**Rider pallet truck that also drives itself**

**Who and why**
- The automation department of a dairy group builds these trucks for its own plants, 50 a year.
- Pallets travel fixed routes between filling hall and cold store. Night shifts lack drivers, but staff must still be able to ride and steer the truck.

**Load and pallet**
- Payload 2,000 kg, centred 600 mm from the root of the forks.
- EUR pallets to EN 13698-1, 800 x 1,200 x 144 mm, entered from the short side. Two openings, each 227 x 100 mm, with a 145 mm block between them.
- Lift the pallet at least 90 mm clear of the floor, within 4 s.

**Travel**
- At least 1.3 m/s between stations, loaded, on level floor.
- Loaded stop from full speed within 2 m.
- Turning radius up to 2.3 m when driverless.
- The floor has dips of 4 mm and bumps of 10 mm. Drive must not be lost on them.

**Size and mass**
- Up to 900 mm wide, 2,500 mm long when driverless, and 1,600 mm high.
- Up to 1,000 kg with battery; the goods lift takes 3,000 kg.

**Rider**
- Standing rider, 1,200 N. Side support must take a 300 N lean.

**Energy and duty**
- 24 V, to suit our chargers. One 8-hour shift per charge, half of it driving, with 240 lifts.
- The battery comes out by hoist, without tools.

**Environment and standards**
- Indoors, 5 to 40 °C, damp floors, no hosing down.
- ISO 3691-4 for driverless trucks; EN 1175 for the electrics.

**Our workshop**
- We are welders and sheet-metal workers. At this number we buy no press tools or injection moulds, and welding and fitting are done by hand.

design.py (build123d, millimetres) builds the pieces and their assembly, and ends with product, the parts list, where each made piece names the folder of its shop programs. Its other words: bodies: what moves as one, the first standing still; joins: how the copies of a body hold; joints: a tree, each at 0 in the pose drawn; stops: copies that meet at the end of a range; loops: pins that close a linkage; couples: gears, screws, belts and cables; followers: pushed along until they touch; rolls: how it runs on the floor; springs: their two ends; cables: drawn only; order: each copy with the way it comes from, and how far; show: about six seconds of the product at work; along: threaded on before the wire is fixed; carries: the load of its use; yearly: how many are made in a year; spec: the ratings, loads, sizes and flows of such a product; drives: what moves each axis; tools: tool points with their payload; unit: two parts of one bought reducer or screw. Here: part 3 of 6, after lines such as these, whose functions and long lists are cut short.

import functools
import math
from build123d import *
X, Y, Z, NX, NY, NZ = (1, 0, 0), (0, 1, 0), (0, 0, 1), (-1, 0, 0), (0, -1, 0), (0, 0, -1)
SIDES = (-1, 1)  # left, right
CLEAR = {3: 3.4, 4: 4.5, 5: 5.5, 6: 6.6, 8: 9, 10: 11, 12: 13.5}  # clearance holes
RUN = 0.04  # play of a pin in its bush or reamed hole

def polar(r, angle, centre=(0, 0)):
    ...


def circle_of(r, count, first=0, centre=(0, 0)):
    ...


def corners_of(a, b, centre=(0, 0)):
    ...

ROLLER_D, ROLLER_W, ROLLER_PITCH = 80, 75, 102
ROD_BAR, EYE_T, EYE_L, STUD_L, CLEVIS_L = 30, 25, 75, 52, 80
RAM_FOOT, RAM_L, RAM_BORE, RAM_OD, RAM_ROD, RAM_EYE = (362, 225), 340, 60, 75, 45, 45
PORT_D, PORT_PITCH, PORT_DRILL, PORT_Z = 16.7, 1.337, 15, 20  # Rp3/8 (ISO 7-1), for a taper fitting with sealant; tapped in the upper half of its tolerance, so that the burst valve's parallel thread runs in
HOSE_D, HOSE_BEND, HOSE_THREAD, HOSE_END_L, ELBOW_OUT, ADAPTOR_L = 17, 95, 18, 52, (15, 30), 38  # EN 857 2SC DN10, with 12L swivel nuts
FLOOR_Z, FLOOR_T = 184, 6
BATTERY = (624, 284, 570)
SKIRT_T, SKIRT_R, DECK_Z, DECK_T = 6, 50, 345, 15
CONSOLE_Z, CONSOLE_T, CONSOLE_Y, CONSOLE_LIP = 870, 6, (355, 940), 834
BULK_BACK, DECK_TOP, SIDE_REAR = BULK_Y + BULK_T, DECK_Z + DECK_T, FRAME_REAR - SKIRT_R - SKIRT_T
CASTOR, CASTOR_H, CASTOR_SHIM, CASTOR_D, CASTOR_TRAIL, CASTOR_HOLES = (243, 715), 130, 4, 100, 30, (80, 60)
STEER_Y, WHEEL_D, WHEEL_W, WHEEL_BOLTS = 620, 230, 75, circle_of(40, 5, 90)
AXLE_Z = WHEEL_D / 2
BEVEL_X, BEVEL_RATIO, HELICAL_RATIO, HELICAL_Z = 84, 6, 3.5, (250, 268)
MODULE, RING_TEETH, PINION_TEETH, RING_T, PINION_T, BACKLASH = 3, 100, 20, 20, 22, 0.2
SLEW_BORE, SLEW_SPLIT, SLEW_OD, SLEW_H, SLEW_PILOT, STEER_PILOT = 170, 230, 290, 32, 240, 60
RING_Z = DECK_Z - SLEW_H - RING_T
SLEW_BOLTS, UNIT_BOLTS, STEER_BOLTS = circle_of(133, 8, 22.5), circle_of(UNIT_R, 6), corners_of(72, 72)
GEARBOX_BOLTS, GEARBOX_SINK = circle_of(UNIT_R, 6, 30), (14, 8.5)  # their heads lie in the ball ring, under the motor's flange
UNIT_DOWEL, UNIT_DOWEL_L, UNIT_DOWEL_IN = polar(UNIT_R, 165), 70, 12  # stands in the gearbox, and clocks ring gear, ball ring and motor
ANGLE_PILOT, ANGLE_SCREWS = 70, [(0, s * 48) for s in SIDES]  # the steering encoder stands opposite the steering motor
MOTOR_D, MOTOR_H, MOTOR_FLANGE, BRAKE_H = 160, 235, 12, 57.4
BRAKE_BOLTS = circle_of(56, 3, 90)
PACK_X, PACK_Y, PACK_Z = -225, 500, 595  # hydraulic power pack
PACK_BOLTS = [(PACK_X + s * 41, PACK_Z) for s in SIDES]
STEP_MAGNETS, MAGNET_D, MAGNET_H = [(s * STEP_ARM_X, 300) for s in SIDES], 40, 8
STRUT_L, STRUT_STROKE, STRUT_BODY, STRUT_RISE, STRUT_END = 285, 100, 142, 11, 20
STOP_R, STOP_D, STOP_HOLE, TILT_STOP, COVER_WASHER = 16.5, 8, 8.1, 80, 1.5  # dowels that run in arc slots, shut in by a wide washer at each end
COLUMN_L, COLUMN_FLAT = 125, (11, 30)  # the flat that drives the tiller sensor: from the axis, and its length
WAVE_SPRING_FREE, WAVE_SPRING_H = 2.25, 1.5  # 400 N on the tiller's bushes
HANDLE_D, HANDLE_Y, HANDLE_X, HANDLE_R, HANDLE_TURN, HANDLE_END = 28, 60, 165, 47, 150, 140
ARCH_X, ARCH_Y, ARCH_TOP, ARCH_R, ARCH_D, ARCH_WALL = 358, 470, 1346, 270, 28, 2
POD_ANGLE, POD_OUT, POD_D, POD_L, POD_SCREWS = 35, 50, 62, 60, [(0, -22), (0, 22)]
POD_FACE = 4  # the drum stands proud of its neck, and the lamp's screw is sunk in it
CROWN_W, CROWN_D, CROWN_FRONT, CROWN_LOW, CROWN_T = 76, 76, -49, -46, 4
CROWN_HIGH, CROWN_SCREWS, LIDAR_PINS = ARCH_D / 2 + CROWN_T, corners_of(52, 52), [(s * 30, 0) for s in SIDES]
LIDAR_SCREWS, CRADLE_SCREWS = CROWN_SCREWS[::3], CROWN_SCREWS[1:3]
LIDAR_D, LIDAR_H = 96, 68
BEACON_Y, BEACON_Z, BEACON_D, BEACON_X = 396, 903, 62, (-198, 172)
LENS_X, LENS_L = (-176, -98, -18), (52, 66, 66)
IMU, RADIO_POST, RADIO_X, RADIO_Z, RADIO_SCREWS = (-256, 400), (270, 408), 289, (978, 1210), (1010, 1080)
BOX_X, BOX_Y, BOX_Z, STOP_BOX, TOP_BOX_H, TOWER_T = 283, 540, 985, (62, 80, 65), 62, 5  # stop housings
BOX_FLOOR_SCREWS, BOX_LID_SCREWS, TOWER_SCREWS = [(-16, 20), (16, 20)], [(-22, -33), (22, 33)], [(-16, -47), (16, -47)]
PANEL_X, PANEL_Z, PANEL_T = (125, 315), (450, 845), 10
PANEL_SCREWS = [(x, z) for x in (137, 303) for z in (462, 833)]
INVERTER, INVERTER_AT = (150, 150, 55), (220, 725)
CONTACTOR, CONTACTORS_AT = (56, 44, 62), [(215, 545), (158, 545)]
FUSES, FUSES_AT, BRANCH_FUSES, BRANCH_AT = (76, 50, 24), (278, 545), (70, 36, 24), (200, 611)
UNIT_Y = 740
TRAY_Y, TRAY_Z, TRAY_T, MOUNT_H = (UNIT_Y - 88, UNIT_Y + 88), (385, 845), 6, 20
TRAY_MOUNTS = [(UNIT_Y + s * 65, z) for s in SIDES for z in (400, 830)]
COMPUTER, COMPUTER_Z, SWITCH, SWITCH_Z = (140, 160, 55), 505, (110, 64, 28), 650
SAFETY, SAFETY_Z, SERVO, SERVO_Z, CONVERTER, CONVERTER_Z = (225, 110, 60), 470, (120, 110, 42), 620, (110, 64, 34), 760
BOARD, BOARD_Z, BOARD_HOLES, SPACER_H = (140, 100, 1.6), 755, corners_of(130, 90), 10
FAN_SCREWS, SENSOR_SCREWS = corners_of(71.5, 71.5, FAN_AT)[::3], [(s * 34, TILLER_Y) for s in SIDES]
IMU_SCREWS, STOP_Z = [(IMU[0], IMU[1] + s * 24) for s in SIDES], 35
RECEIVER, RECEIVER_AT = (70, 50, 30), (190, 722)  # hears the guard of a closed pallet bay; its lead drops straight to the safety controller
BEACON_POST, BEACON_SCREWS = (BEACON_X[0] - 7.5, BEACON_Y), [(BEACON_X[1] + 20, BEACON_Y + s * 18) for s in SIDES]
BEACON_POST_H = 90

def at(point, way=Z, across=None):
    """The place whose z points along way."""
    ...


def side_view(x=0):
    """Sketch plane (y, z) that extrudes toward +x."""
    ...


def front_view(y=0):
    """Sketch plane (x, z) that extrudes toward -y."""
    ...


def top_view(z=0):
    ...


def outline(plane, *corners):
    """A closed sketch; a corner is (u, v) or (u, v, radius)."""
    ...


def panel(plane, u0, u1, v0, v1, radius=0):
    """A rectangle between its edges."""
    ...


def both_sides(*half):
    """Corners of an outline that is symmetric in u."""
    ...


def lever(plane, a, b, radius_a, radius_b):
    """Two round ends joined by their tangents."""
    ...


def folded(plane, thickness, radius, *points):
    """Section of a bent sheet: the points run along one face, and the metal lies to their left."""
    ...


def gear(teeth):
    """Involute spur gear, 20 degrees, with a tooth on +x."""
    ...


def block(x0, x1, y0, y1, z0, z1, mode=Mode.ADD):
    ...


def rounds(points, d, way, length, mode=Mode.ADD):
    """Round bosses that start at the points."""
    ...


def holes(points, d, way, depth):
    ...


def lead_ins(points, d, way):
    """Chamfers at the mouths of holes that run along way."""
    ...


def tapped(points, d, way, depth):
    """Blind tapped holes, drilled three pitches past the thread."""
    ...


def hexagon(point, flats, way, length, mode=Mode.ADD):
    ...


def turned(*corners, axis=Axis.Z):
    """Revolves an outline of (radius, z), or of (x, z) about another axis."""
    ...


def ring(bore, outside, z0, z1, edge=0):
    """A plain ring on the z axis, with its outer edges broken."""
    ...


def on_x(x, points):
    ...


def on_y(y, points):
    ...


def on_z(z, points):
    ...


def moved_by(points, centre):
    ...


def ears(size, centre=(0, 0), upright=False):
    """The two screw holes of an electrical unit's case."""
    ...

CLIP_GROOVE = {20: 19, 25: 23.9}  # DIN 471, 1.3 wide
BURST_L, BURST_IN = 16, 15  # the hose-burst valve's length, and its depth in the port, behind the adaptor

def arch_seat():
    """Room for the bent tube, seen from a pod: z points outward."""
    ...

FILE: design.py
def make_pod_housing():
    with BuildPart() as pod:
        extrude(lever(front_view(POD_L / 2), (0, POD_OUT), (0, 0), POD_D / 2, 24), POD_L)
        block(-40, 40, -40, 40, -40, 0.5, Mode.SUBTRACT)
        rounds([(0, -POD_L / 2, POD_OUT)], POD_D, NY, POD_FACE)
        front, *_, rear = pod.edges().filter_by(GeomType.CIRCLE).group_by(Axis.Y)
        fillet([*front, *rear], 3)
        holes([(0, -POD_L / 2, POD_OUT)], 12, NY, POD_FACE)
        arch_seat()
        holes([(0, POD_L / 2, POD_OUT)], 50.4, NY, POD_L - 5)  # the lamp goes in from behind
        block(0, 27, 5 - POD_L / 2, POD_L / 2, POD_OUT - 2.2, POD_OUT + 2.2, Mode.SUBTRACT)  # keyway
        holes([(0, -POD_L / 2, POD_OUT)], CLEAR[5], Y, 5)
        holes([(0, 0, 0)], 13, Z, POD_OUT)  # for the lead and its grommet
        holes(on_z(0, POD_SCREWS), 3.3, Z, 18)
    return pod.part


def make_pod_clamp():
    with BuildPart() as clamp:
        extrude(outline(side_view(), *both_sides((POD_L / 2, -0.5), (POD_L / 2, -7), (17, -7), (12, -18, 5))), 15, both=True)
        arch_seat()
        holes(on_z(0, POD_SCREWS), 4.8, NZ, 10)
    return clamp.part


def make_crown_cradle():
    half, r = CROWN_D / 2, ARCH_D / 2 + 0.3
    with BuildPart() as cradle:  # hangs under the cap, with a front wall for the camera
        extrude(panel(top_view(CROWN_LOW), -CROWN_W / 2, CROWN_W / 2, CROWN_FRONT, half, 5), CROWN_HIGH - CROWN_LOW - 1)
        block(-50, 50, -half - 0.3, half, ARCH_D / 2, CROWN_HIGH, Mode.SUBTRACT)
        extrude(outline(side_view(), *both_sides((r, CROWN_HIGH), (r, -r, r - 1))), 50, both=True, mode=Mode.SUBTRACT)
        block(-50, 50, -r - 4, r + 4, 9, CROWN_HIGH, Mode.SUBTRACT)  # room for the cap's welds
        block(-18, 18, -half, half - 4, CROWN_LOW + 4, -18, Mode.SUBTRACT)  # hollow for the camera's lead
        block(-8, 8, -half, -half + 14, -20, 0, Mode.SUBTRACT)
        block(-10, 10, 0, half - 4, -20, CROWN_HIGH, Mode.SUBTRACT)  # the lidar's lead and the tube's grommet
        holes([(0, -half, -11)], 11, NY, 12)
        holes([(s * 12, -half, 6) for s in SIDES], CLEAR[3], NY, 12)
        for s in SIDES:
            block(s * 8.5, s * 15.5, -half - 0.3, half, 2.5, CROWN_HIGH, Mode.SUBTRACT)  # a key reaches the camera's screws
        holes(on_z(CROWN_LOW, CRADLE_SCREWS), CLEAR[5], Z, 70)
        holes(on_z(CROWN_LOW, LIDAR_SCREWS), 10, Z, 70)
    return cradle.part


def make_crown_cap():
    half = CROWN_D / 2
    with BuildPart() as cap:  # the lidar's datum: a plate that is welded on the arch in a jig
        extrude(panel(top_view(), -CROWN_W / 2, CROWN_W / 2, -half, half, 5), CROWN_T)
        extrude(panel(top_view(), -10, 10, 15, half + 10, 4), CROWN_T, mode=Mode.SUBTRACT)  # the lidar's lead
        holes(on_z(0, CROWN_SCREWS), CLEAR[5], Z, CROWN_T)
        holes(on_z(0, LIDAR_PINS), 4, Z, CROWN_T)
    return cap.part


# ---------------------------------------------------------------- on the console

def make_stop_tower():
    height, half = BOX_Z - CONSOLE_Z, STOP_BOX[0] / 2 - 4
    with BuildPart() as tower:
        extrude(folded(side_view(), TOWER_T, 1.5 * TOWER_T, (-58, 0), (-20, 0), (-20, height - TOWER_T), (36, height - TOWER_T)), half, both=True)
        holes(on_z(0, TOWER_SCREWS), CLEAR[6], Z, TOWER_T)
        holes(on_z(height, BOX_FLOOR_SCREWS), 4, NZ, TOWER_T)
        holes([(0, 20, height)], 14, NZ, TOWER_T)
    return tower.part


def small_box(height, open_top):
    """A housing with two screw posts in opposite corners."""
    w, d = STOP_BOX[0] / 2, STOP_BOX[1] / 2
    extrude(panel(top_view(), -w, w, -d, d, 5), height)
    extrude(panel(top_view(4 if open_top else 0), 4 - w, w - 4, 4 - d, d - 4, 2), height - 4, mode=Mode.SUBTRACT)
    rounds(on_z(0, BOX_LID_SCREWS), 13, Z, height)


def stop_housing(side):
    with BuildPart() as housing:
        small_box(STOP_BOX[2], True)
        holes([(side * STOP_BOX[0] / 2, 0, STOP_Z)], 22.3, (-side, 0, 0), 5)
        holes(on_z(0, BOX_FLOOR_SCREWS), CLEAR[4], Z, 4)
        holes([(0, 20, 0), (8, -29, 0)], 14, Z, 4)
        holes(on_z(STOP_BOX[2], BOX_LID_SCREWS), 3.3, NZ, 16)
    return housing.part


def make_left_stop_housing():
    return stop_housing(-1)


def make_right_stop_housing():
    return stop_housing(1)


def make_top_stop_housing():
    with BuildPart() as housing:
        small_box(TOP_BOX_H, False)
        holes([(0, 0, TOP_BOX_H)], 22.3, NZ, 4)
        holes(on_z(0, BOX_LID_SCREWS), 4.8, Z, 3)
        holes(on_z(3, BOX_LID_SCREWS), 9, Z, TOP_BOX_H)
    return housing.part


def make_router_plate():
    with BuildPart() as plate:
        extrude(panel(top_view(), -35, 35, -46, 46, 4), 3)
        holes(on_z(0, BOX_LID_SCREWS), 4.8, Z, 3)
        holes([(s * 15, -10, 0) for s in SIDES], CLEAR[4], Z, 3)
        holes([(0, 15, 0)], 12, Z, 3)
    return plate.part


def make_radio_post():
    with BuildPart() as post:
        extrude(panel(top_view(), -15, 15, -10, 10), RADIO_SCREWS[1] + 20 - CONSOLE_Z)
        tapped([(0, 0, 0)], 8, Z, 18)
        holes([(8, -10, z - CONSOLE_Z) for z in RADIO_SCREWS], CLEAR[5], Y, 20)
    return post.part


def make_beacon_post():
    with BuildPart() as post:
        extrude(panel(top_view(), -7.5, 7.5, -15, 15), BEACON_POST_H)
        tapped([(0, 0, 0)], 8, Z, 16)
        holes([(-7.5, 0, BEACON_Z - CONSOLE_Z)], CLEAR[5], X, 15)
    return post.part


def make_beacon_bracket():
    z = BEACON_Z - CONSOLE_Z
    with BuildPart() as bracket:
        extrude(folded(front_view(28), 3, 3, (0, z + 28), (0, 0), (32, 0)), 56)
        extrude(outline(side_view(), *both_sides((28, 0), (28, z + 28, 27))), 32, mode=Mode.INTERSECT)
        holes([(0, s * 18, z) for s in SIDES], CLEAR[4], X, 3)
        holes([(0, 0, z)], 12, X, 3)
        holes([(x - BEACON_X[1], y - BEACON_Y, 0) for x, y in BEACON_SCREWS], CLEAR[6], Z, 3)
    return bracket.part


# ---------------------------------------------------------------- electrical panels

def make_power_panel():
    with BuildPart() as plate:  # the traction controller's heat sink
        extrude(panel(front_view(PANEL_T), *PANEL_X, *PANEL_Z, 6), PANEL_T)
        holes(on_y(0, PANEL_SCREWS), CLEAR[6], Y, PANEL_T)
        holes(on_y(0, ears(INVERTER, INVERTER_AT, True)), 6, Y, PANEL_T)
        holes(on_y(0, [p for c in CONTACTORS_AT for p in ears(CONTACTOR, c, True)] + ears(FUSES, FUSES_AT, True) + ears(BRANCH_FUSES, BRANCH_AT)), 5, Y, PANEL_T)
    return plate.part


def make_computer_tray():
    with BuildPart() as tray:
        extrude(panel(side_view(), *TRAY_Y, *TRAY_Z, 6), TRAY_T)
        holes(on_x(0, TRAY_MOUNTS), CLEAR[6], X, TRAY_T)
        holes(on_x(0, ears(COMPUTER, (UNIT_Y, COMPUTER_Z)) + ears(SWITCH, (UNIT_Y, SWITCH_Z))), 5, X, TRAY_T)
        holes(on_x(0, moved_by(BOARD_HOLES, (UNIT_Y, BOARD_Z))), 3, X, TRAY_T)
    return tray.part


def make_interface_board():
    length, width, thickness = BOARD
    with BuildPart() as board:
        extrude(panel(top_view(), -length / 2, length / 2, -width / 2, width / 2), thickness)
        holes(on_z(0, BOARD_HOLES), 3.2, Z, thickness)
    return board.part


# ---------------------------------------------------------------- standard parts

CAP_HEAD, BUTTON_HEAD = {3: 5.5, 4: 7, 5: 8.5, 6: 10, 8: 13, 10: 16}, {3: 5.7, 4: 7.6, 5: 9.5, 6: 10.5, 8: 14}
FLATS = {4: 7, 5: 8, 6: 10, 8: 13, 10: 16, 12: 18, 20: 30, 22: 27}
SCREWS = {  # copies, designation; in metal, those without a lock nut go in with medium thread locker
    "Nose screw": (4, "ISO10642 M5x16"), "Tip sensor screw": (2, "ISO4762 M3x8"), "Camera housing screw": (2, "ISO4762 M5x30"),
    "Depth camera screw": (2, "ISO7380 M3x8"), "Corner screw": (16, "ISO7380 M6x10"), "Flap screw": (4, "ISO7380 M4x16"),
    "Trim screw": (2, "ISO7380 M6x12"), "Plug cover screw": (3, "TAPPING 4.2x13"), "Lid bolt": (2, "ISO4762 M6x30"),
    "Shaft bolt": (2, "ISO4017 M12x25"), "Wheel bolt": (5, "ISO4017 M12x25"), "Unit screw": (6, "ISO4762 M8x30"), "Gearbox screw": (6, "ISO4762 M8x60"),
    "Ring screw": (8, "ISO4762 M10x35"), "Brake screw": (3, "ISO4762 M6x70"), "Encoder screw": (2, "ISO4762 M4x10"),
    "Steering motor screw": (4, "ISO4762 M8x25"), "Pinion screw": (1, "ISO7380 M8x16"), "Castor screw": (8, "ISO4762 M8x20"),
    "Power pack screw": (2, "ISO4762 M10x25"), "Panel screw": (4, "ISO4762 M6x20"), "Controller screw": (2, "ISO4762 M6x12"),
    "Contactor screw": (8, "ISO4762 M5x12"), "Side unit screw": (6, "ISO4762 M5x8"), "Tray unit screw": (4, "ISO4762 M5x10"),
    "Tray screw": (4, "ISO4762 M6x12"), "Board screw": (4, "ISO4762 M3x6"), "Fan screw": (2, "ISO4762 M4x35"), "Fan guard screw": (2, "ISO7380 M4x10"),
    "Horn screw": (1, "ISO4762 M8x12"), "Side cover screw": (8, "ISO7380 M6x8"), "Rear cover screw": (6, "ISO7380 M6x12"),
    "Arch screw": (8, "ISO7380 M6x16"), "Scanner screw": (4, "ISO7380 M5x20"), "Door screw": (6, "ISO7380 M6x10"),
    "Tiller base screw": (4, "ISO4762 M8x20"), "Tiller sensor screw": (2, "ISO4762 M4x8"), "Tilt bolt": (1, "ISO4762 M10x110"),
    "Control head screw": (2, "ISO4762 M5x16"), "Shell screw": (4, "TAPPING 4.2x25"), "Guard bolt": (2, "ISO4762 M10x40"),
    "Linkage guard screw": (8, "ISO7380 M6x10"), "Pod screw": (4, "TAPPING 4.2x19"), "Lamp screw": (2, "ISO7380 M5x12"),
    "Lidar screw": (2, "ISO4762 M5x12"), "Cradle screw": (2, "ISO4762 M5x70"), "Crown camera screw": (2, "ISO4762 M3x16"), "Tower screw": (4, "ISO7380 M6x12"),
    "Stop housing screw": (4, "ISO4762 M4x10"), "Housing lid screw": (4, "TAPPING 4.2x16"), "Router screw": (2, "ISO4762 M4x10"),
    "Post screw": (2, "ISO4762 M8x20"), "Radio screw": (2, "ISO4762 M5x30"), "Beacon end screw": (1, "ISO4762 M5x25"),
    "Beacon base screw": (2, "ISO4762 M4x10"), "Beacon bracket screw": (2, "ISO7380 M6x10"), "Inertial unit screw": (2, "ISO4762 M4x8"), "Receiver screw": (2, "ISO4762 M5x8"),
    "Saddle screw": (4, "ISO7380 M5x12"), "Cowl screw": (4, "TAPPING 4.2x19"), "Rotor set screw": (1, "ISO4026 M4x6"),
    "Guide screw": (8, "ISO10642 M6x20"), "Lip screw": (2, "ISO7380 M4x6"), "Keeper screw": (10, "ISO4762 M6x16"), "Castor post screw": (2, "ISO4762 M10x35"),
    "Drop stop screw": (2, "ISO4762 M10x20"), "Steering encoder screw": (2, "ISO4762 M6x16"), "Clip screw": (12, "ISO4762 M6x8"),
}


@functools.cache
def standard_screw(designation):
    kind, size = designation.split()
    d, length = [float(v) for v in size.lstrip("M").split("x")]
    tip = [(0, -length), (0.4, -length), (d / 2, 0.8 * d - length)] if kind == "TAPPING" else [(0, -length), (0.4 * d, -length), (d / 2, 0.1 * d - length)]
    with BuildPart() as screw:
        if kind == "ISO4017":
            turned(*tip, (d / 2, 0), (0, 0))
            hexagon((0, 0, 0), FLATS[d], Z, 0.625 * d)
        elif kind == "TAPPING":
            turned(*tip, (d / 2, 0), (4, 0), (4, 2), (2.6, 3.4), (0, 3.4))
        elif kind == "ISO4026":
            turned(*tip, (d / 2, 0), (0, 0))
            hexagon((0, 0, 0), d / 2, NZ, 0.58 * d, Mode.SUBTRACT)
        elif kind == "ISO10642":
            turned(*tip, (d / 2, -0.62 * d), (1.12 * d, 0), (0, 0))
            hexagon((0, 0, 0), 0.6 * d, NZ, 0.4 * d, Mode.SUBTRACT)
        elif kind == "ISO7380":
            turned(*tip, (d / 2, 0), (BUTTON_HEAD[d] / 2, 0), (BUTTON_HEAD[d] / 2, 0.1 * d), (0.7 * d, 0.38 * d), (0.42 * d, 0.55 * d), (0, 0.55 * d))
            hexagon((0, 0, 0.55 * d), 0.62 * d, NZ, 0.35 * d, Mode.SUBTRACT)
        else:
            turned(*tip, (d / 2, 0), (CAP_HEAD[d] / 2, 0), (CAP_HEAD[d] / 2, 0.9 * d), (CAP_HEAD[d] / 2 - 0.1 * d, d), (0, d))
            hexagon((0, 0, d), 0.8 * d, NZ, 0.55 * d, Mode.SUBTRACT)
    return screw.part


def screws(name, points, way, place=Location()):
    """Screws whose heads bear at the points and face along way."""
    return [place * at(p, way) * standard_screw(SCREWS[name][1]) for p in points]


def make_nut(d, height):
    with BuildPart() as nut:
        hexagon((0, 0, 0), FLATS[d], Z, height)
        holes([(0, 0, 0)], d, Z, height)
    return nut.part


def make_lock_nut(d):
    steel, height = {4: (3.2, 5), 5: (4.7, 6.2), 6: (5.2, 7), 10: (8.4, 11.4)}[d]
    with BuildPart() as nut:
        add(make_nut(d, steel))
        ring(d, 0.94 * FLATS[d], steel - 0.6, height, 0.6)
    return nut.part


def make_washer(bore, outside, thickness):
    """Washers and shim rings."""
    with BuildPart() as washer:
        ring(bore, outside, 0, thickness)
    return washer.part


BUSH_LEAD = (0.3, 0.8)  # across and along, at the ends of a bush


def make_bush(bore, outside, length):
    (across, along), r, rim = BUSH_LEAD, bore / 2, outside / 2
    with BuildPart() as bush:
        turned((r, across), (r + across, 0), (rim - across, 0), (rim, along), (rim, length - along), (rim - across, length), (r + across, length), (r, length - across))
    return bush.part


def make_flanged_bush(bore, outside, length, flange):
    (across, along), r, rim = BUSH_LEAD, bore / 2, outside / 2
    wall, end = rim - r, rim - r - length
    with BuildPart() as bush:
        turned((r, end + along), (r + across, end), (rim - across, end), (rim, end + along), (rim, 0), (flange / 2, 0), (flange / 2, wall), (r + 1, wall), (r, wall - 1))
    return bush.part


def make_dowel(length):
    r, lead = STOP_D / 2, 1.6
    with BuildPart() as dowel:  # ISO 8734
        turned((0, 0), (r - lead * math.tan(math.radians(15)), 0), (r, lead), (r, length, 0.08 * STOP_D), (0, length))
    return dowel.part


def make_disc_spring(bore, outside, thickness, height):
    with BuildPart() as spring:
        turned((outside / 2, 0), (outside / 2, thickness), (bore / 2, height), (bore / 2, height - thickness))
    return spring.part


def make_wave_spring():
    rise = (WAVE_SPRING_H + 0.3 - 0.8) / 2
    rim = lambda r: Edge.make_spline([(*polar(r, a), rise - 0.15 + rise * math.cos(math.radians(3 * a))) for a in range(0, 360, 10)], periodic=True)
    with BuildPart() as spring:
        extrude(Face.make_surface_from_curves(rim(12.65), rim(17.5)), 0.8, Z)
    return spring.part


def make_spring_pin(length, d=5):
    with BuildPart() as pin:
        ring(0.6 * d, d, -length, 0, 0.5)
        block(-0.3, 0.3, -d, 0, -length, 0, Mode.SUBTRACT)
    return pin.part


def make_circlip(d):
    lugs, back, gap = {20: (4, 2.6, 3.6), 25: (4.4, 3, 4.2)}[d]  # DIN 471
    inner, across = CLIP_GROOVE[d] / 2, gap / 2 + 2
    with BuildPart() as clip:
        with BuildSketch() as flat:
            with Locations((0, 0.2 * back)):
                Circle(inner + 0.8 * back)
            with Locations(*[(s * across, -0.6 * inner) for s in SIDES]):
                Rectangle(4, inner + lugs, align=(Align.CENTER, Align.MAX))
            Circle(inner + lugs, mode=Mode.INTERSECT)
            Circle(inner, mode=Mode.SUBTRACT)
            Rectangle(gap, inner + 2 * lugs, align=(Align.CENTER, Align.MAX), mode=Mode.SUBTRACT)
            fillet(flat.vertices(), 0.15 * back)
            with Locations(*[(s * across, -math.sqrt((inner + lugs - 2) ** 2 - across**2)) for s in SIDES]):
                Circle(1, mode=Mode.SUBTRACT)
        extrude(amount=1.2)
    return clip.part


def make_bearing_inner_ring():
    return make_washer(20, 28.6, 14)


def make_bearing_outer_ring():
    with BuildPart() as outer:  # with its shields
        turned((14.35, 0.3), (20.5, 0.3), (20.5, 0), (23.5, 0), (23.5, 14), (20.5, 14), (20.5, 13.7), (14.35, 13.7))
    return outer.part


def make_tyre(core, d, width):
    with BuildPart() as tyre:
        turned((core / 2, -width / 2), (d / 2, -width / 2, 4), (d / 2, width / 2, 4), (core / 2, width / 2))
    return tyre.part


def make_roller_core():
    half, seat = ROLLER_W / 2, 46.985 / 2  # 47 K7
    with BuildPart() as core:
        turned((seat, -half), (30, -half), (30, half), (seat, half), (seat, half - 14), (21, half - 14), (21, 14 - half), (seat, 14 - half))
    return core.part


def make_clevis():
    with BuildPart() as clevis:  # DIN 71752 G20x40
        extrude(outline(side_view(), (25, -20, 16), (25, 20, 16), (-50, 20), (-50, -20)), 20, both=True)
        rounds([(0, -50, 0)], 34, NY, CLEVIS_L - 50)
        block(-10.2, 10.2, -40, 30, -20, 20, Mode.SUBTRACT)
        holes([(-20, 0, 0)], 20, X, 40)
        holes([(0, -CLEVIS_L, 0)], 20, Y, CLEVIS_L - 40)
    return clevis.part


def make_piston_seal():
    with BuildPart() as seal:  # its lips face the oil below
        turned((25, 7), (29.7, 7), (30.7, 1.3), (29.8, 0), (28.5, 0), (27.5, 3.2), (26.5, 0), (25.6, 0), (25, 1.3))
    return seal.part


def make_wheel_seal():
    with BuildPart() as seal:
        turned((21, 0), (31, 0), (31, 7), (28, 7), (28, 2.5), (23.5, 2.5), (23.5, 7), (20.5, 7), (18.7, 5))
    return seal.part


def make_grommet(d, length, wall=1):
    with BuildPart() as grommet:  # pushed into a hole of this size
        bore = d / 2 - wall
        turned((bore, -length), (d / 2 - 0.3, -length), (d / 2 + 0.15, 1 - length), (d / 2 + 0.15, 0), (d / 2 + 2, 0), (d / 2 + 2, 1.5, 0.8), (bore, 1.5, 0.8))
    return grommet.part

def make_wiper():
    with BuildPart() as wiper:
        turned((23.5, 0), (27.5, 0), (27.5, 7), (25.5, 7), (23.5, 10), (RAM_ROD / 2, 10), (23.5, 5))
    return wiper.part


def make_grease_nipple():
    with BuildPart() as nipple:
        turned((0, -5.5), (3, -5.5), (3, 3), (2, 5), (3.2, 7.5), (2, 10), (0, 10))
        hexagon((0, 0, 0), 7, Z, 3)
    return nipple.part


def make_elbow():
    nut, height = ELBOW_OUT
    with BuildPart() as elbow:
        rounds([(0, 0, -12)], PORT_D, Z, 24)
        block(-11, 11, -11, 11, 12, height + 11)
        rounds([(11, 0, height)], HOSE_THREAD, X, nut - 1)
        holes([(0, 0, -12)], 9, Z, height + 16)
        holes([(0, 0, height)], 9, X, nut + 10)
    return elbow.part


def make_hose_adaptor():
    with BuildPart() as adaptor:  # its hexagon stands clear of the cylinder's lug
        ring(9, PORT_D, -12, ADAPTOR_L - 14)
        hexagon((0, 0, ADAPTOR_L - 14), 22, Z, 10)
        rounds([(0, 0, ADAPTOR_L - 4)], HOSE_THREAD, Z, 14)
        holes([(0, 0, 0)], 9, Z, ADAPTOR_L + 10)
    return adaptor.part


def make_burst_valve():
    with BuildPart() as valve:  # goes in with thread locker; shown open, without its sprung disc
        ring(9, PORT_D, -BURST_L, 0)
        hexagon((0, 0, 0), 10, NZ, 5, Mode.SUBTRACT)
    return valve.part


def make_hose_end():
    with BuildPart() as end:  # swivel nut and swaged ferrule
        hexagon((0, 0, 0), 22, Z, 16)
        turned((0, 16), (7, 16), (7, 19), (11, 19), (11, HOSE_END_L - 2), (9.5, HOSE_END_L), (0, HOSE_END_L))
        holes([(0, 0, 0)], HOSE_THREAD, Z, 10)
        holes([(0, 0, 0)], 8, Z, HOSE_END_L)
    return end.part


def make_ball_stud():
    with BuildPart() as stud:
        hexagon((0, 0, 0), 8, Z, 3.8)
        rounds([(0, 0, 0)], 5.4, Z, STRUT_RISE)
        rounds([(0, 0, 0)], 6, NZ, 12.5)
        with Locations((0, 0, STRUT_RISE)):
            Sphere(5)
    return stud.part


def ball_socket(x, way):
    """A gas spring's end, with its shank along x."""
    with BuildPart() as socket:
        turned((0, STRUT_RISE - 3), (8, STRUT_RISE - 3), (8, STRUT_RISE + 7, 1.5), (0, STRUT_RISE + 7))
        rounds([(way * 6.4, 0, STRUT_RISE)], 10, (way, 0, 0), STRUT_END - 6.4)
        with Locations((0, 0, STRUT_RISE)):
            Sphere(5.1, mode=Mode.SUBTRACT)
    return Pos(x, 0, 0) * socket.part


def make_gas_spring_tube():
    end = STRUT_END + STRUT_BODY
    with BuildPart() as tube:
        turned((STRUT_END, STRUT_RISE), (STRUT_END, STRUT_RISE + 9, 3.6), (end, STRUT_RISE + 9, 1.8), (end, STRUT_RISE), axis=Axis((0, 0, STRUT_RISE), X))
        with Locations(at((end - 10.8, 0, STRUT_RISE), X)):
            Torus(9.6, 1.2, mode=Mode.SUBTRACT)  # rolled in to hold the rod's guide
        holes([(STRUT_END + 6, 0, STRUT_RISE)], 8.2, X, STRUT_BODY)
        add(ball_socket(0, 1))
    return tube.part


def make_gas_spring_rod():
    with BuildPart() as rod:
        rounds([(STRUT_L - STRUT_END, 0, STRUT_RISE)], 8, NX, STRUT_L - 2 * STRUT_END - STRUT_STROKE - 8)
        add(ball_socket(STRUT_L, -1))
    return rod.part


def make_handle_plug():
    seat = HANDLE_D / 2 - 2 + 0.4  # squeezed into the tube's bore
    with BuildPart() as plug:
        turned((0, -12), (seat - 1, -12), (seat, -10), (seat, 0), (HANDLE_D / 2, 0), (HANDLE_D / 2, 3, 2), (0, 3))
    return plug.part


def make_post_cap():
    with BuildPart() as cap:
        extrude(panel(top_view(-10), -9, 9, -16.5, 16.5, 1.5), 12)
        block(-7.5, 7.5, -15, 15, -10, 0, Mode.SUBTRACT)
    return cap.part


# ---------------------------------------------------------------- drive unit, bought as one; about the steering axis

AXLE = Axis((0, 0, AXLE_Z), X)
CROWN_R = 66
INPUT_R = BEVEL_X / (1 + HELICAL_RATIO)


def about_axle(*corners):
    """Revolves an outline of (x, radius) about the wheel's axle."""
    turned(*[(x, AXLE_Z + r) for x, r in corners], axis=AXLE)


def make_gearbox_case():
    with BuildPart() as case:
        about_axle((1, 0), (1, 48), (45, 52), (45, 78), (52, 85), (120, 85), (120, 0))
        rounds([(BEVEL_X, 0, 170)], 66, Z, 75)
        extrude(outline(side_view(54), *both_sides((55, 170), (70, 245))), 12)  # web
        extrude(lever(top_view(240), (0, 0), (BEVEL_X, 0), 112, 76), RING_Z - 240)
        ring(0, SLEW_BORE, RING_Z - 2, RING_Z + 37, 1)  # pilot for ring gear and ball ring
        for x, d, length in ((1, 62, 8), (9, 58, 5), (14, 68, 38), (52, 152, 68)):
            holes([(x, 0, AXLE_Z)], d, X, length)
        holes([(BEVEL_X, 0, 160)], 47, Z, 86)
        holes([(BEVEL_X, 0, 246)], 138, Z, 26)
        holes([(0, 0, 246)], 110, Z, 90)
        holes(on_z(RING_Z, GEARBOX_BOLTS), 8, NZ, 19)
        holes([(*UNIT_DOWEL, RING_Z)], STOP_HOLE, NZ, UNIT_DOWEL_IN)
        hexagon((120, 0, RING_Z - 12), 17, X, 46)  # oil filler
    return case.part


def make_gearbox_cover():
    with BuildPart() as cover:
        about_axle((121.25, 0), (121.25, 31), (103, 31), (103, 39), (120, 39), (120, 85), (126, 85), (126, 60), (131, 40), (131, 0))
        rounds(on_x(126, circle_of(77, 8, 22.5, (0, AXLE_Z))), 12, X, 5)
    return cover.part


def make_wheel_shaft():
    with BuildPart() as shaft:
        about_axle((-27, 0), (-27, 22.45), (-15, 22.45), (-15, 52), (-1, 52), (-1, 20), (70, 20), (70, 15), (120, 15), (120, 0))
        holes(on_x(-15, moved_by(WHEEL_BOLTS, (0, AXLE_Z))), 12, X, 14)
    return shaft.part


def make_crown_wheel():
    pitch_cone = lambda r: (BEVEL_X - r / BEVEL_RATIO - 0.3, r)
    with BuildPart() as wheel:
        about_axle((34, 20), (34, 28), (56, 30), (58, CROWN_R), pitch_cone(CROWN_R), pitch_cone(44), (70, 42), (70, 20))
    return wheel.part


def make_bevel_shaft():
    pitch_cone = lambda r: (r / BEVEL_RATIO - 0.3, AXLE_Z + r)
    wheel = INPUT_R * HELICAL_RATIO - 0.05
    with BuildPart() as shaft:  # bevel pinion below, helical wheel above
        turned((0, AXLE_Z + 44), pitch_cone(44), pitch_cone(CROWN_R), (9.98, AXLE_Z + CROWN_R), (9.98, HELICAL_Z[0]), (wheel, HELICAL_Z[0]), (wheel, HELICAL_Z[1]), (0, HELICAL_Z[1]))
    return shaft.part


def make_input_pinion():
    with BuildPart() as pinion:
        ring(19.94, 2 * INPUT_R - 0.1, HELICAL_Z[0], HELICAL_Z[1] + 12)
        block(-3, 3, 0, 12.8, 0, RING_Z, Mode.SUBTRACT)
    return pinion.part


def make_taper_bearing(bore, outside, width):
    r, wall = bore / 2 + 0.02, (outside - bore) / 2
    with BuildPart() as bearing:  # cone, roller set and cup
        turned((r, 0), (r + 0.3 * wall, 0), (r + 0.3 * wall, 0.15 * width), (r + 0.65 * wall, 0.15 * width), (r + 0.65 * wall, 0), (outside / 2, 0), (outside / 2, 0.8 * width),
               (r + 0.85 * wall, 0.8 * width), (r + 0.8 * wall, 0.9 * width), (r + 0.45 * wall, 0.9 * width), (r + 0.45 * wall, width), (r, width))
    return bearing.part


def make_drive_wheel_rim():
    half = WHEEL_W / 2
    with BuildPart() as rim:
        turned((22.5, -27), (80, -27), (82, -half), (90, -half), (90, half), (82, half), (78, -15), (22.5, -15))
        holes([(u, v, -27) for u, v in WHEEL_BOLTS], CLEAR[12], Z, 12)
    return rim.part


def make_slewing_outer_ring():
    with BuildPart() as outer:
        ring(SLEW_SPLIT + 0.4, SLEW_OD, 2, SLEW_H, 1)
        ring(SLEW_SPLIT + 0.4, SLEW_PILOT - 0.06, SLEW_H - 1, SLEW_H + 5, 1)  # centring spigot
        with Locations((0, 0, 17)):
            Torus(SLEW_SPLIT / 2, 6.05, mode=Mode.SUBTRACT)
        holes(on_z(2, SLEW_BOLTS), 10, Z, SLEW_H)
    return outer.part


def make_slewing_inner_ring():
    r = SLEW_SPLIT / 2
    with BuildPart() as inner:
        turned((SLEW_BORE / 2 + 0.03, 0), (r - 0.2, 0), (r - 0.2, SLEW_H - 3), (r - 4, SLEW_H - 3), (r - 4, SLEW_H), (SLEW_BORE / 2 + 0.03, SLEW_H))
        with Locations((0, 0, 17)):
            Torus(r, 6)  # the row of balls
        for z, way in ((0, Z), (SLEW_H, NZ)):
            lead_ins([(0, 0, z)], SLEW_BORE + 0.06, way)
        holes(on_z(0, GEARBOX_BOLTS), CLEAR[8], Z, SLEW_H)
        holes(on_z(SLEW_H, GEARBOX_BOLTS), GEARBOX_SINK[0], NZ, GEARBOX_SINK[1])
        holes(on_z(SLEW_H, UNIT_BOLTS), 8, NZ, 22)
        holes([(*UNIT_DOWEL, 0)], STOP_HOLE, Z, SLEW_H)
    return inner.part


MOTOR_GLANDS = [(x, 94, MOTOR_H + 14) for x in (-24, 0, 24)]


def make_motor_housing():
    r = MOTOR_D / 2
    with BuildPart() as housing:
        turned((15, 0), (75, 0), (75, -10), (SLEW_BORE / 2 - 1, -10), (SLEW_BORE / 2, -9), (SLEW_BORE / 2, 0), (110, 0), (110, MOTOR_FLANGE), (r, MOTOR_FLANGE), (r, MOTOR_H - 4), (r - 4, MOTOR_H), (15, MOTOR_H),
               (15, 230), (26, 230), (26, 213), (70, 213), (70, 22), (26, 22), (26, 5), (15, 5))
        with Locations((0, 0, 95)):
            with PolarLocations(r + 2, 24, 7.5):
                Box(8, 4, 130)  # cooling fins
        block(-36, 36, 71, 105, 175, MOTOR_H - 10)
        for point in MOTOR_GLANDS:  # they clamp the phase leads
            hexagon(point, 18, NZ, 24)
        holes(on_z(0, UNIT_BOLTS), CLEAR[8], Z, MOTOR_FLANGE)
        holes([(*UNIT_DOWEL, 0)], STOP_HOLE, Z, MOTOR_FLANGE)
        holes(on_z(MOTOR_H, BRAKE_BOLTS), 6, NZ, 16)
    return housing.part


def make_motor_stator():
    with BuildPart() as stator:  # laminations and winding heads
        turned((45, 55), (50, 55), (50, 32, 6), (66, 32, 6), (66, 55), (70, 55), (70, 180), (66, 180), (66, 203, 6), (50, 203, 6), (50, 180), (45, 180))
    return stator.part


def make_motor_rotor():
    low = HELICAL_Z[0] - DECK_Z
    with BuildPart() as rotor:
        turned((0, low), (9.99, low), (9.99, -15), (12.48, -15), (12.48, 21), (16, 21), (16, 55), (44.5, 55), (44.5, 180), (16, 180), (16, 214), (12.48, 214), (12.48, MOTOR_H),
               (9.99, MOTOR_H), (9.99, MOTOR_H + 32), (5, MOTOR_H + 32), (5, MOTOR_H + BRAKE_H + 20), (0, MOTOR_H + BRAKE_H + 20))
        for z in (low + 2, MOTOR_H + 10):
            block(-2.99, 2.99, 0, 12.5, z, z + 18)  # keys
    return rotor.part


ENCODER_SCREWS = [(s * 36, 0) for s in SIDES]


def make_brake_body():
    with BuildPart() as body:  # friction flange, three sleeves, coil body
        ring(35, 128, 0, 9)
        ring(35, 128, 25.2, BRAKE_H, 1.3)
        rounds(on_z(0, BRAKE_BOLTS), 10, Z, 27)
        holes(on_z(0, BRAKE_BOLTS), 6.4, Z, BRAKE_H)
        holes(on_z(BRAKE_H, ENCODER_SCREWS), 4, NZ, 10)
    return body.part


def make_brake_plate():
    with BuildPart() as plate:
        ring(35, 127, 18.2, 25.2)
        holes(on_z(18.2, BRAKE_BOLTS), 10.4, Z, 7)
    return plate.part


def make_brake_disc():
    with BuildPart() as disc:
        turned((10, 9.1), (50, 9.1), (50, 18.1), (17, 18.1), (17, 29), (10, 29))
        block(-3, 3, 0, 12.8, 9, 29, Mode.SUBTRACT)
    return disc.part


def make_encoder():
    with BuildPart() as encoder:
        ring(0, 58, 0, 28, 1)
        block(-42, 42, -8, 8, 0, 3)
        rounds([(0, 18, 28)], 10, Z, 6)
        holes([(0, 0, 0)], 10.2, Z, 22)
        holes(on_z(0, ENCODER_SCREWS), CLEAR[4], Z, 3)
    return encoder.part


PINION_Z = RING_Z + 1
STEER_SOCKETS = [(18, s * 13, 256) for s in SIDES]


def make_steering_motor():
    with BuildPart() as motor:  # planetary gearbox, motor and encoder cap
        extrude(panel(top_view(), -45, 45, -45, 45, 6), 12)
        turned((0, -12), (STEER_PILOT / 2 - 0.03, -12), (STEER_PILOT / 2 - 0.03, 0), (41, 0), (41, 100), (38, 100), (38, 104), (40, 104), (40, 220), (33, 222), (33, 248), (0, 248))
        rounds(STEER_SOCKETS, 14, NZ, 9)
        holes([(0, 0, -12)], 25.1, Z, 40)
        holes(on_z(0, STEER_BOLTS), CLEAR[8], Z, 12)
    return motor.part


def make_steering_output():
    with BuildPart() as shaft:  # from the pinion's underside
        turned((0, 0.3), (9.99, 0.3), (9.99, PINION_T), (12.5, PINION_T), (12.5, DECK_TOP - PINION_Z + 27.9), (0, DECK_TOP - PINION_Z + 27.9))
        block(6.5, 12, -3, 3, 1, 21, Mode.SUBTRACT)
        holes([(0, 0, 0)], 8, Z, 18)
    return shaft.part


def make_steering_encoder():
    r = ANGLE_PILOT / 2 - 0.03
    with BuildPart() as encoder:  # its pinion passes through the deck's pilot
        extrude(lever(top_view(), *ANGLE_SCREWS, 9, 9), 6)
        turned((0, -12), (r - 1, -12), (r, -11), (r, 0), (40, 0), (40, 6), (29, 6), (29, 56, 2), (6, 56), (6, 64), (0, 64))
        holes([(0, 0, -12)], 12.1, Z, 40)
        holes(on_z(0, ANGLE_SCREWS), CLEAR[6], Z, 6)
    return encoder.part


def make_encoder_pinion():
    with BuildPart() as pinion:
        extrude(gear(PINION_TEETH), 16, Z)
        rounds([(0, 0, 0)], 12, Z, DECK_TOP - PINION_Z + 27.9)
    return pinion.part


def make_key():
    with BuildPart() as key:
        extrude(lever(side_view(6.5), (0, 4), (0, 18), 3, 3), 6)
    return key.part


def make_castor_top():
    with BuildPart() as top:
        extrude(panel(top_view(CASTOR_H), -50, 50, -42, 42, 8), -4)
        rounds([(0, 0, CASTOR_H)], 64, NZ, 12)
        rounds([(0, 0, CASTOR_H)], 16, NZ, 22.2)
        rounds([(0, 0, CASTOR_H - 22.2)], 26, NZ, 4)  # king pin
        holes(on_z(CASTOR_H, corners_of(*CASTOR_HOLES)), CLEAR[8], NZ, 4)
    return top.part


def make_castor_fork():
    axle = (-CASTOR_TRAIL, CASTOR_D / 2)
    with BuildPart() as fork:
        ring(16.1, 66, CASTOR_H - 22, CASTOR_H - 12.05)
        for x in (-27, 23):
            extrude(outline(side_view(x), (-30, CASTOR_H - 18), (18, CASTOR_H - 18), (axle[0] + 12, axle[1] - 14, 8), (axle[0] - 14, axle[1] - 14, 8)), 4)
        rounds([(-31, *axle)], 12, X, 62)
    return fork.part


def make_castor_wheel():
    with BuildPart() as wheel:
        turned((6.03, -22.8), (18, -22.8), (18, -5), (40, -5), (40, -20), (CASTOR_D / 2, -20, 4), (CASTOR_D / 2, 20, 4), (40, 20), (40, 5), (18, 5), (18, 22.8), (6.03, 22.8))
    return wheel.part


# ---------------------------------------------------------------- power pack and battery

PUMP_STUDS = [(s * 25, 20, 214) for s in SIDES]


def make_valve_block():
    with BuildPart() as valves:
        block(-55, 55, BULK_BACK - PACK_Y, 60, -35, 35)
        rounds([(25, 60, 0)], 36, Y, 50)  # lowering solenoid
        hexagon((-25, 60, 0), 22, Y, 24)  # relief valve
        hexagon((55, 0, 5), 22, X, 10)
        rounds([(65, 0, 5)], 24, X, 30)  # pressure switch
        holes([(0, BULK_BACK - PACK_Y, 0)], PORT_D, Y, 14)  # pressure port, Rp3/8
        rounds([(0, 0, -35)], 56, NZ, 70)  # gear pump, in the tank
        holes([(x - PACK_X, BULK_BACK - PACK_Y, 0) for x, _ in PACK_BOLTS], 10, Y, 20)
    return valves.part


def make_pump_motor():
    with BuildPart() as motor:
        turned((0, 35), (57, 35), (57, 170), (59, 170), (59, 200, 8), (0, 200))
        rounds(PUMP_STUDS, 10, NZ, 15)
    return motor.part


def make_oil_tank():
    with BuildPart() as tank:
        turned((0, -215), (65, -215, 15), (65, -35), (40, -35), (40, -38), (62, -38), (62, -212, 12), (0, -212))
        rounds([(0, 63, -70)], 28, Y, 22)  # filler cap
    return tank.part


def make_battery_tray():
    length, width, height = BATTERY
    with BuildPart() as tray:
        extrude(panel(top_view(), -length / 2, length / 2, -width / 2, width / 2, 6), height)
        block(4 - length / 2, length / 2 - 4, 4 - width / 2, width / 2 - 4, 4, height, Mode.SUBTRACT)
        holes([(-length / 2, 0, height - 22)], 25, X, length)  # lifting eyes
    return tray.part


def make_battery_cells():
    length, width, height = BATTERY
    with BuildPart() as cells:  # twelve cells in series
        block(4 - length / 2, length / 2 - 4, 4 - width / 2, width / 2 - 4, 4, height - 50)
        with Locations((0, 0, height - 45)):
            with GridLocations(102, 137, 6, 2):
                Box(99, 134, 10)
                with Locations((0, 0, 12)):
                    Cylinder(16, 14)
            with GridLocations(102, 200, 5, 2):
                with Locations((0, 0, 9)):
                    Box(70, 20, 8)
    return cells.part


CELL_TOP = FLOOR_Z + FLOOR_T + BATTERY[2] - 40
PLUG_POLES = [(225, y, CELL_TOP + 12.5) for y in (118, 145)]


def make_battery_plug():
    with BuildPart() as plug:  # a mated pair under the lid
        extrude(panel(top_view(CELL_TOP), 88, 218, 104, 159, 4), 25)
        rounds(PLUG_POLES, 14, NX, 7)
    return plug.part


def make_battery_fuse():
    with BuildPart() as fuse:  # bolted between the plus pole and the plug
        extrude(panel(top_view(CELL_TOP), 28, 88, 104, 134, 4), 24)
    return fuse.part


# ---------------------------------------------------------------- electrical units; their terminals, from each case's base

def row(count, pitch, x, z):
    return [(x, pitch * (k - (count - 1) / 2), z) for k in range(count)]


def rows(count, pitch, places, z):
    return [p for x in places for p in row(count, pitch, x, z)]


INVERTER_STUDS, INVERTER_SOCKETS = row(2, 60, -55, 69) + row(3, 30, 50, 69), rows(4, 30, (0, -28), 63)  # B-, B+, U, V, W
CONTACTOR_STUDS = [(s * 18, 0, 76) for s in SIDES] + row(2, 28, 0, 68)  # in, out, coil, mirror contact
FUSE_STUDS = [(-26, 0, 38), *row(2, 28, 26, 38)]  # in, drives, pump
BRANCH_STUDS = rows(2, 18, (-20, 20), 34)  # in, in, out, out
COMPUTER_PORTS, SWITCH_PORTS = rows(4, 30, (-45, 45), 61), rows(2, 30, (-36, 0, 36), 34)
SAFETY_PORTS, SERVO_PORTS, CONVERTER_PORTS = rows(4, 24, range(-90, 91, 36), 66), rows(4, 27, (-38, 38), 48), rows(2, 30, (-44, -30, 0, 30, 44), 40)


def cased(size, terminals, d, screw=5, fins=0):
    """A case on a base plate with two ears."""
    length, width, height = size
    with BuildPart() as unit:
        extrude(panel(top_view(), -length / 2 - 14, length / 2 + 14, -width / 2, width / 2, 3), 3)
        extrude(panel(top_view(3), -length / 2, length / 2, -width / 2, width / 2, 4), height - 3)
        for _, y, _ in row(fins, 10, 0, 0):
            block(-length / 5, length / 5, y - 2.5, y + 2.5, height - 8, height, Mode.SUBTRACT)
        for x, y, z in terminals:
            rounds([(x, y, height)], d, Z, z - height)
        holes(on_z(0, ears(size)), CLEAR[screw], Z, 3)
    return unit.part


def make_traction_controller():
    return cased(INVERTER, INVERTER_STUDS + INVERTER_SOCKETS, 16, 6)


def make_contactor():
    return cased(CONTACTOR, CONTACTOR_STUDS, 12)


def make_fuse_holder():
    return cased(FUSES, FUSE_STUDS, 14)


def make_branch_fuse_holder():
    return cased(BRANCH_FUSES, BRANCH_STUDS, 10)


def make_computer():
    return cased(COMPUTER, COMPUTER_PORTS, 14, fins=14)


def make_network_switch():
    return cased(SWITCH, SWITCH_PORTS, 14)


def make_safety_controller():
    return cased(SAFETY, SAFETY_PORTS, 14)


def make_steering_controller():
    return cased(SERVO, SERVO_PORTS, 16, fins=9)


def make_converter():
    return cased(CONVERTER, CONVERTER_PORTS, 12)


def make_gate_receiver():
    return cased(RECEIVER, [], 12)


def make_fan():
    with BuildPart() as fan:
        extrude(panel(top_view(), -40, 40, -40, 40, 4), 25)
        holes([(0, 0, 0)], 76, Z, 25)
        rounds([(0, 0, 0)], 32, Z, 22)
        block(-39, 39, -2, 2, 0, 3)
        with PolarLocations(26, 7):
            with Locations(Location((0, 0, 13), (35, 0, 0))):
                Box(21, 16, 1.2)
        holes(on_z(0, corners_of(71.5, 71.5)), CLEAR[4], Z, 25)
    return fan.part


def make_fan_guard():
    with BuildPart() as guard:
        for d in range(20, 81, 15):
            ring(d - 3, d, 0, 1.5)
        extrude(lever(top_view(), *corners_of(71.5, 71.5)[1:3], 4.5, 4.5), 1.5)
        holes(on_z(0, corners_of(71.5, 71.5)[1:3]), CLEAR[4], Z, 1.5)
    return guard.part


def make_horn():
    with BuildPart() as horn:
        turned((0, 0), (25, 0), (25, 14), (45, 18), (45, 26), (20, 32), (0, 32))
        block(-72, 0, -11, 11, 0, 3)
        holes([(-60, 0, 0)], CLEAR[8], Z, 3)
    return horn.part


def make_proximity_switch(d=12):
    with BuildPart() as switch:  # senses at z = 0
        turned((0, 0), (d / 2, 0), (d / 2, 40), (d / 3, 40), (d / 3, 46), (0, 46))
    return switch.part


def make_rubber_mount():
    with BuildPart() as mount:
        turned((0, -6), (3, -6), (3, 0), (10, 0), (10, MOUNT_H), (3, MOUNT_H), (3, MOUNT_H - 7), (0, MOUNT_H - 7))
    return mount.part


def make_board_spacer():
    with BuildPart() as spacer:
        hexagon((0, 0, 0), 5.5, Z, SPACER_H)
        rounds([(0, 0, 0)], 3, NZ, 6)
        holes([(0, 0, SPACER_H)], 3, NZ, 7)
    return spacer.part


def make_cable_saddle():
    with BuildPart() as saddle:
        block(-6, 6, -9, 9, -24, 0)
        holes([(-6, 0, -16)], 11, X, 12)
        holes([(0, 0, 0)], 5, NZ, 8)
    return saddle.part


def make_cable_clip(bore, reach):
    centre = (reach, -7.5, bore / 2 + 2)
    with BuildPart() as clip:
        block(-8, reach, -7.5, 7.5, 0, 2)
        rounds([centre], bore + 4, Y, 15)
        holes([centre], bore - 0.2, Y, 15)
        holes([(0, 0, 0)], 6.4, Z, 2)
    return clip.part


def make_magnet():
    with BuildPart() as magnet:
        turned((0, -14), (3, -14), (3, 0), (MAGNET_D / 2, 0, 1.5), (MAGNET_D / 2, MAGNET_H), (0, MAGNET_H))
    return magnet.part


# ---------------------------------------------------------------- sensors and controls

def make_scanner_body():
    with BuildPart() as body:
        extrude(panel(top_view(), -40, 40, -40, 40, 8), 45)
        holes([(s * 25, 0, 0) for s in SIDES], 5, Z, 9)
    return body.part


def make_scanner_hood():
    with BuildPart() as hood:
        turned((0, 45), (30, 45), (36, 82), (37, 82), (37, 92, 3), (7, 92), (7, 97), (0, 97))
    return hood.part


def make_lidar_base():
    with BuildPart() as base:
        ring(0, LIDAR_D, 0, 19, 1.5)
        holes(on_z(0, CROWN_SCREWS), 5, Z, 10)
        rounds(on_z(0, LIDAR_PINS), 3.96, NZ, 3)  # locating pins
        holes([(0, -LIDAR_D / 2, 8)], 8, Y, 2)  # mark of its zero bearing
    return base.part


def make_lidar_window():
    with BuildPart() as window:
        ring(0, LIDAR_D - 2, 19, LIDAR_H - 15)
    return window.part


def make_lidar_cap():
    with BuildPart() as cap:
        turned((0, LIDAR_H - 15), (LIDAR_D / 2, LIDAR_H - 15), (LIDAR_D / 2, LIDAR_H, 6), (0, LIDAR_H))
    return cap.part


def make_crown_camera():
    with BuildPart() as camera:  # with a ring light
        turned((0, 0), (19, 0), (19, 24, 2), (10, 24), (10, 14), (0, 14))
        holes([(s * 12, 6, 0) for s in SIDES], 3, Z, 7)
    return camera.part


def make_crown_lens():
    with BuildPart() as lens:
        ring(0, 20, 14, 23, 1)
    return lens.part


def make_spot_lamp():
    with BuildPart() as lamp:
        turned((0, 0), (25, 0), (25, POD_L - 5), (22, POD_L - 5), (20, POD_L - 9), (0, POD_L - 7))
        block(23, 26.7, -2, 2, 0, 30)  # key
        holes([(0, 0, 0)], 5, Z, 10)
    return lamp.part


def make_tip_sensor():
    with BuildPart() as sensor:
        extrude(panel(front_view(), -15, 15, -7, 7, 2), 18)
        holes([(s * 9, 0, 0) for s in SIDES], 3, NY, 7)
    return sensor.part


def make_depth_camera():
    with BuildPart() as camera:
        extrude(lever(front_view(12.5), (-32.5, 0), (32.5, 0), 12.5, 12.5), 25)
        extrude(lever(front_view(-11.5), (-32.5, 0), (32.5, 0), 9.5, 9.5), 1, mode=Mode.SUBTRACT)
        holes([(s * 22.5, 0, -12.5) for s in SIDES], 3, Z, 7)
    return camera.part


def make_depth_camera_glass():
    with BuildPart() as glass:
        extrude(lever(front_view(-11.5), (-32.5, 0), (32.5, 0), 9.5, 9.5), 1)
        holes([(x, -12.5, 0) for x in (-32, -12, 17, 32)], 9, Y, 0.5)
    return glass.part


def make_beacon_body():
    r, (left, right) = BEACON_D / 2, BEACON_X
    grooves = [p for x, length in zip(LENS_X, LENS_L) for p in ((r - 1, x), (r - 4, x), (r - 4, x + length), (r - 1, x + length))]
    ribs = [p for x in (122, 131, 140) for p in ((r, x), (r - 1, x + 1), (r, x + 2))]
    with BuildPart() as body:
        turned((0, left), (r - 3, left), (r - 1, left + 2), *grooves, (r - 1, 115), (r, 115), *ribs, (r, 150), (r - 2, 152), (r - 2, right), (0, right))
        holes([(0, 0, left)], 5, Z, 12)
        holes([(s * 18, 0, right) for s in SIDES], 4, NZ, 10)
    return body.part


def make_beacon_lens(k):
    with BuildPart() as lens:
        ring(BEACON_D - 8, BEACON_D, LENS_X[k], LENS_X[k] + LENS_L[k], 1)
    return lens.part


def make_inertial_unit():
    with BuildPart() as unit:
        extrude(panel(top_view(), -22, 18, -30, 30, 3), 3)
        block(-22, 18, -18, 18, 3, 14)
        extrude(panel(top_view(14), -14, 18, -18, 18, 3), 22)
        holes([(0, y - IMU[1], 0) for _, y in IMU_SCREWS], CLEAR[4], Z, 3)
    return unit.part


def make_router():
    sockets = [(x, 0, 118) for x in (-28, 12, 27)]
    with BuildPart() as router:
        extrude(panel(top_view(), -34, 34, -26, 26, 3), 118)
        rounds(sockets, 9, Z, 28)  # aerial sockets
        for x, _, z in sockets:
            hexagon((x, 0, z + 20), 10, Z, 8)
        rounds([(-6, -26, 20)], 9, NY, 2)  # screw of its card slot's cover
        hexagon((-6, -26, 20), 3, NY, 2, Mode.SUBTRACT)
        turned((0, 118), (14, 118), (14, 140), (5, 146), (4, 185), (0, 185))
        holes([(s * 15, -10, 0) for s in SIDES], 4, Z, 10)
    return router.part


RADIO_BANDS = (RADIO_Z[0], RADIO_Z[1] - 42)


def make_radio():
    with BuildPart() as radio:
        extrude(panel(top_view(RADIO_Z[0]), -17, 17, -15, 15, 2), RADIO_Z[1] - RADIO_Z[0])
        for low, top in zip(RADIO_BANDS, (RADIO_BANDS[1], RADIO_Z[1])):
            extrude(panel(top_view(low + 8), -19, 19, -18, 18, 3), top - low - 8)
        block(4.5, 5.5, -18, -17, *RADIO_Z, Mode.SUBTRACT)  # seam
        rounds([(0, 0, RADIO_Z[1])], 12, Z, 16)
        block(-13, 15, -6, 6, RADIO_Z[1] + 16, RADIO_Z[1] + 27)  # aerial plug
        holes([(RADIO_POST[0] + 8 - RADIO_X, 18, z) for z in RADIO_SCREWS], 5, NY, 13)
    return radio.part


def make_radio_band():
    with BuildPart() as band:
        extrude(panel(top_view(), -19, 19, -18, 18, 3), 8)
        extrude(panel(top_view(), -17, 17, -15, 15, 2), 8, mode=Mode.SUBTRACT)
    return band.part


def make_whip_aerial():
    with BuildPart() as aerial:
        turned((0, -12), (6, -12), (6, 0), (10, 0), (10, 12), (5, 18), (4, 112), (0, 112))
    return aerial.part


def make_blade_aerial():
    with BuildPart() as aerial:
        turned((0, -12), (6, -12), (6, 0), (10, 0), (10, 38), (0, 38))
        extrude(outline(front_view(), (-9, 30), (9, 24), (50, 138, 3), (40, 142, 3)), 5, both=True)
    return aerial.part


def make_stop_button():
    with BuildPart() as button:  # collar, threaded neck and contacts
        turned((0, -40), (10, -40), (10, -14), (11, -14), (11, 0), (14.75, 0), (14.75, 18, 1.2), (0, 18))
    return button.part


def make_stop_head():
    with BuildPart() as head:
        turned((0, 18), (9, 18), (9, 22), (15, 22), (15, 39, 8), (0, 39))
    return head.part


def make_key_switch():
    with BuildPart() as switch:
        turned((0, -45), (10, -45), (10, -16), (11, -16), (11, 0), (14.75, 0), (14.75, 9, 1.2), (0, 9))
        extrude(panel(side_view(), -10, 10, 8, 30, 4), 1.2, both=True)
    return switch.part


def make_tiller_sensor():
    with BuildPart() as sensor:
        ring(36.4, 56, 0, 20, 1)
        block(-40, 40, -8, 8, 0, 3)
        holes([(0, 0, 0)], 36.4, Z, 20)
        holes([(x, 0, 0) for x, _ in SENSOR_SCREWS], CLEAR[4], Z, 3)
    return sensor.part


def make_tiller_sensor_rotor():
    with BuildPart() as rotor:
        ring(25, 36, 0, 28)
        block(-8, 8, COLUMN_FLAT[0] + RUN, 14, 0, 28)  # it fits the shaft's flat
        holes([(0, 18, 5)], 4, NY, 8)
    return rotor.part
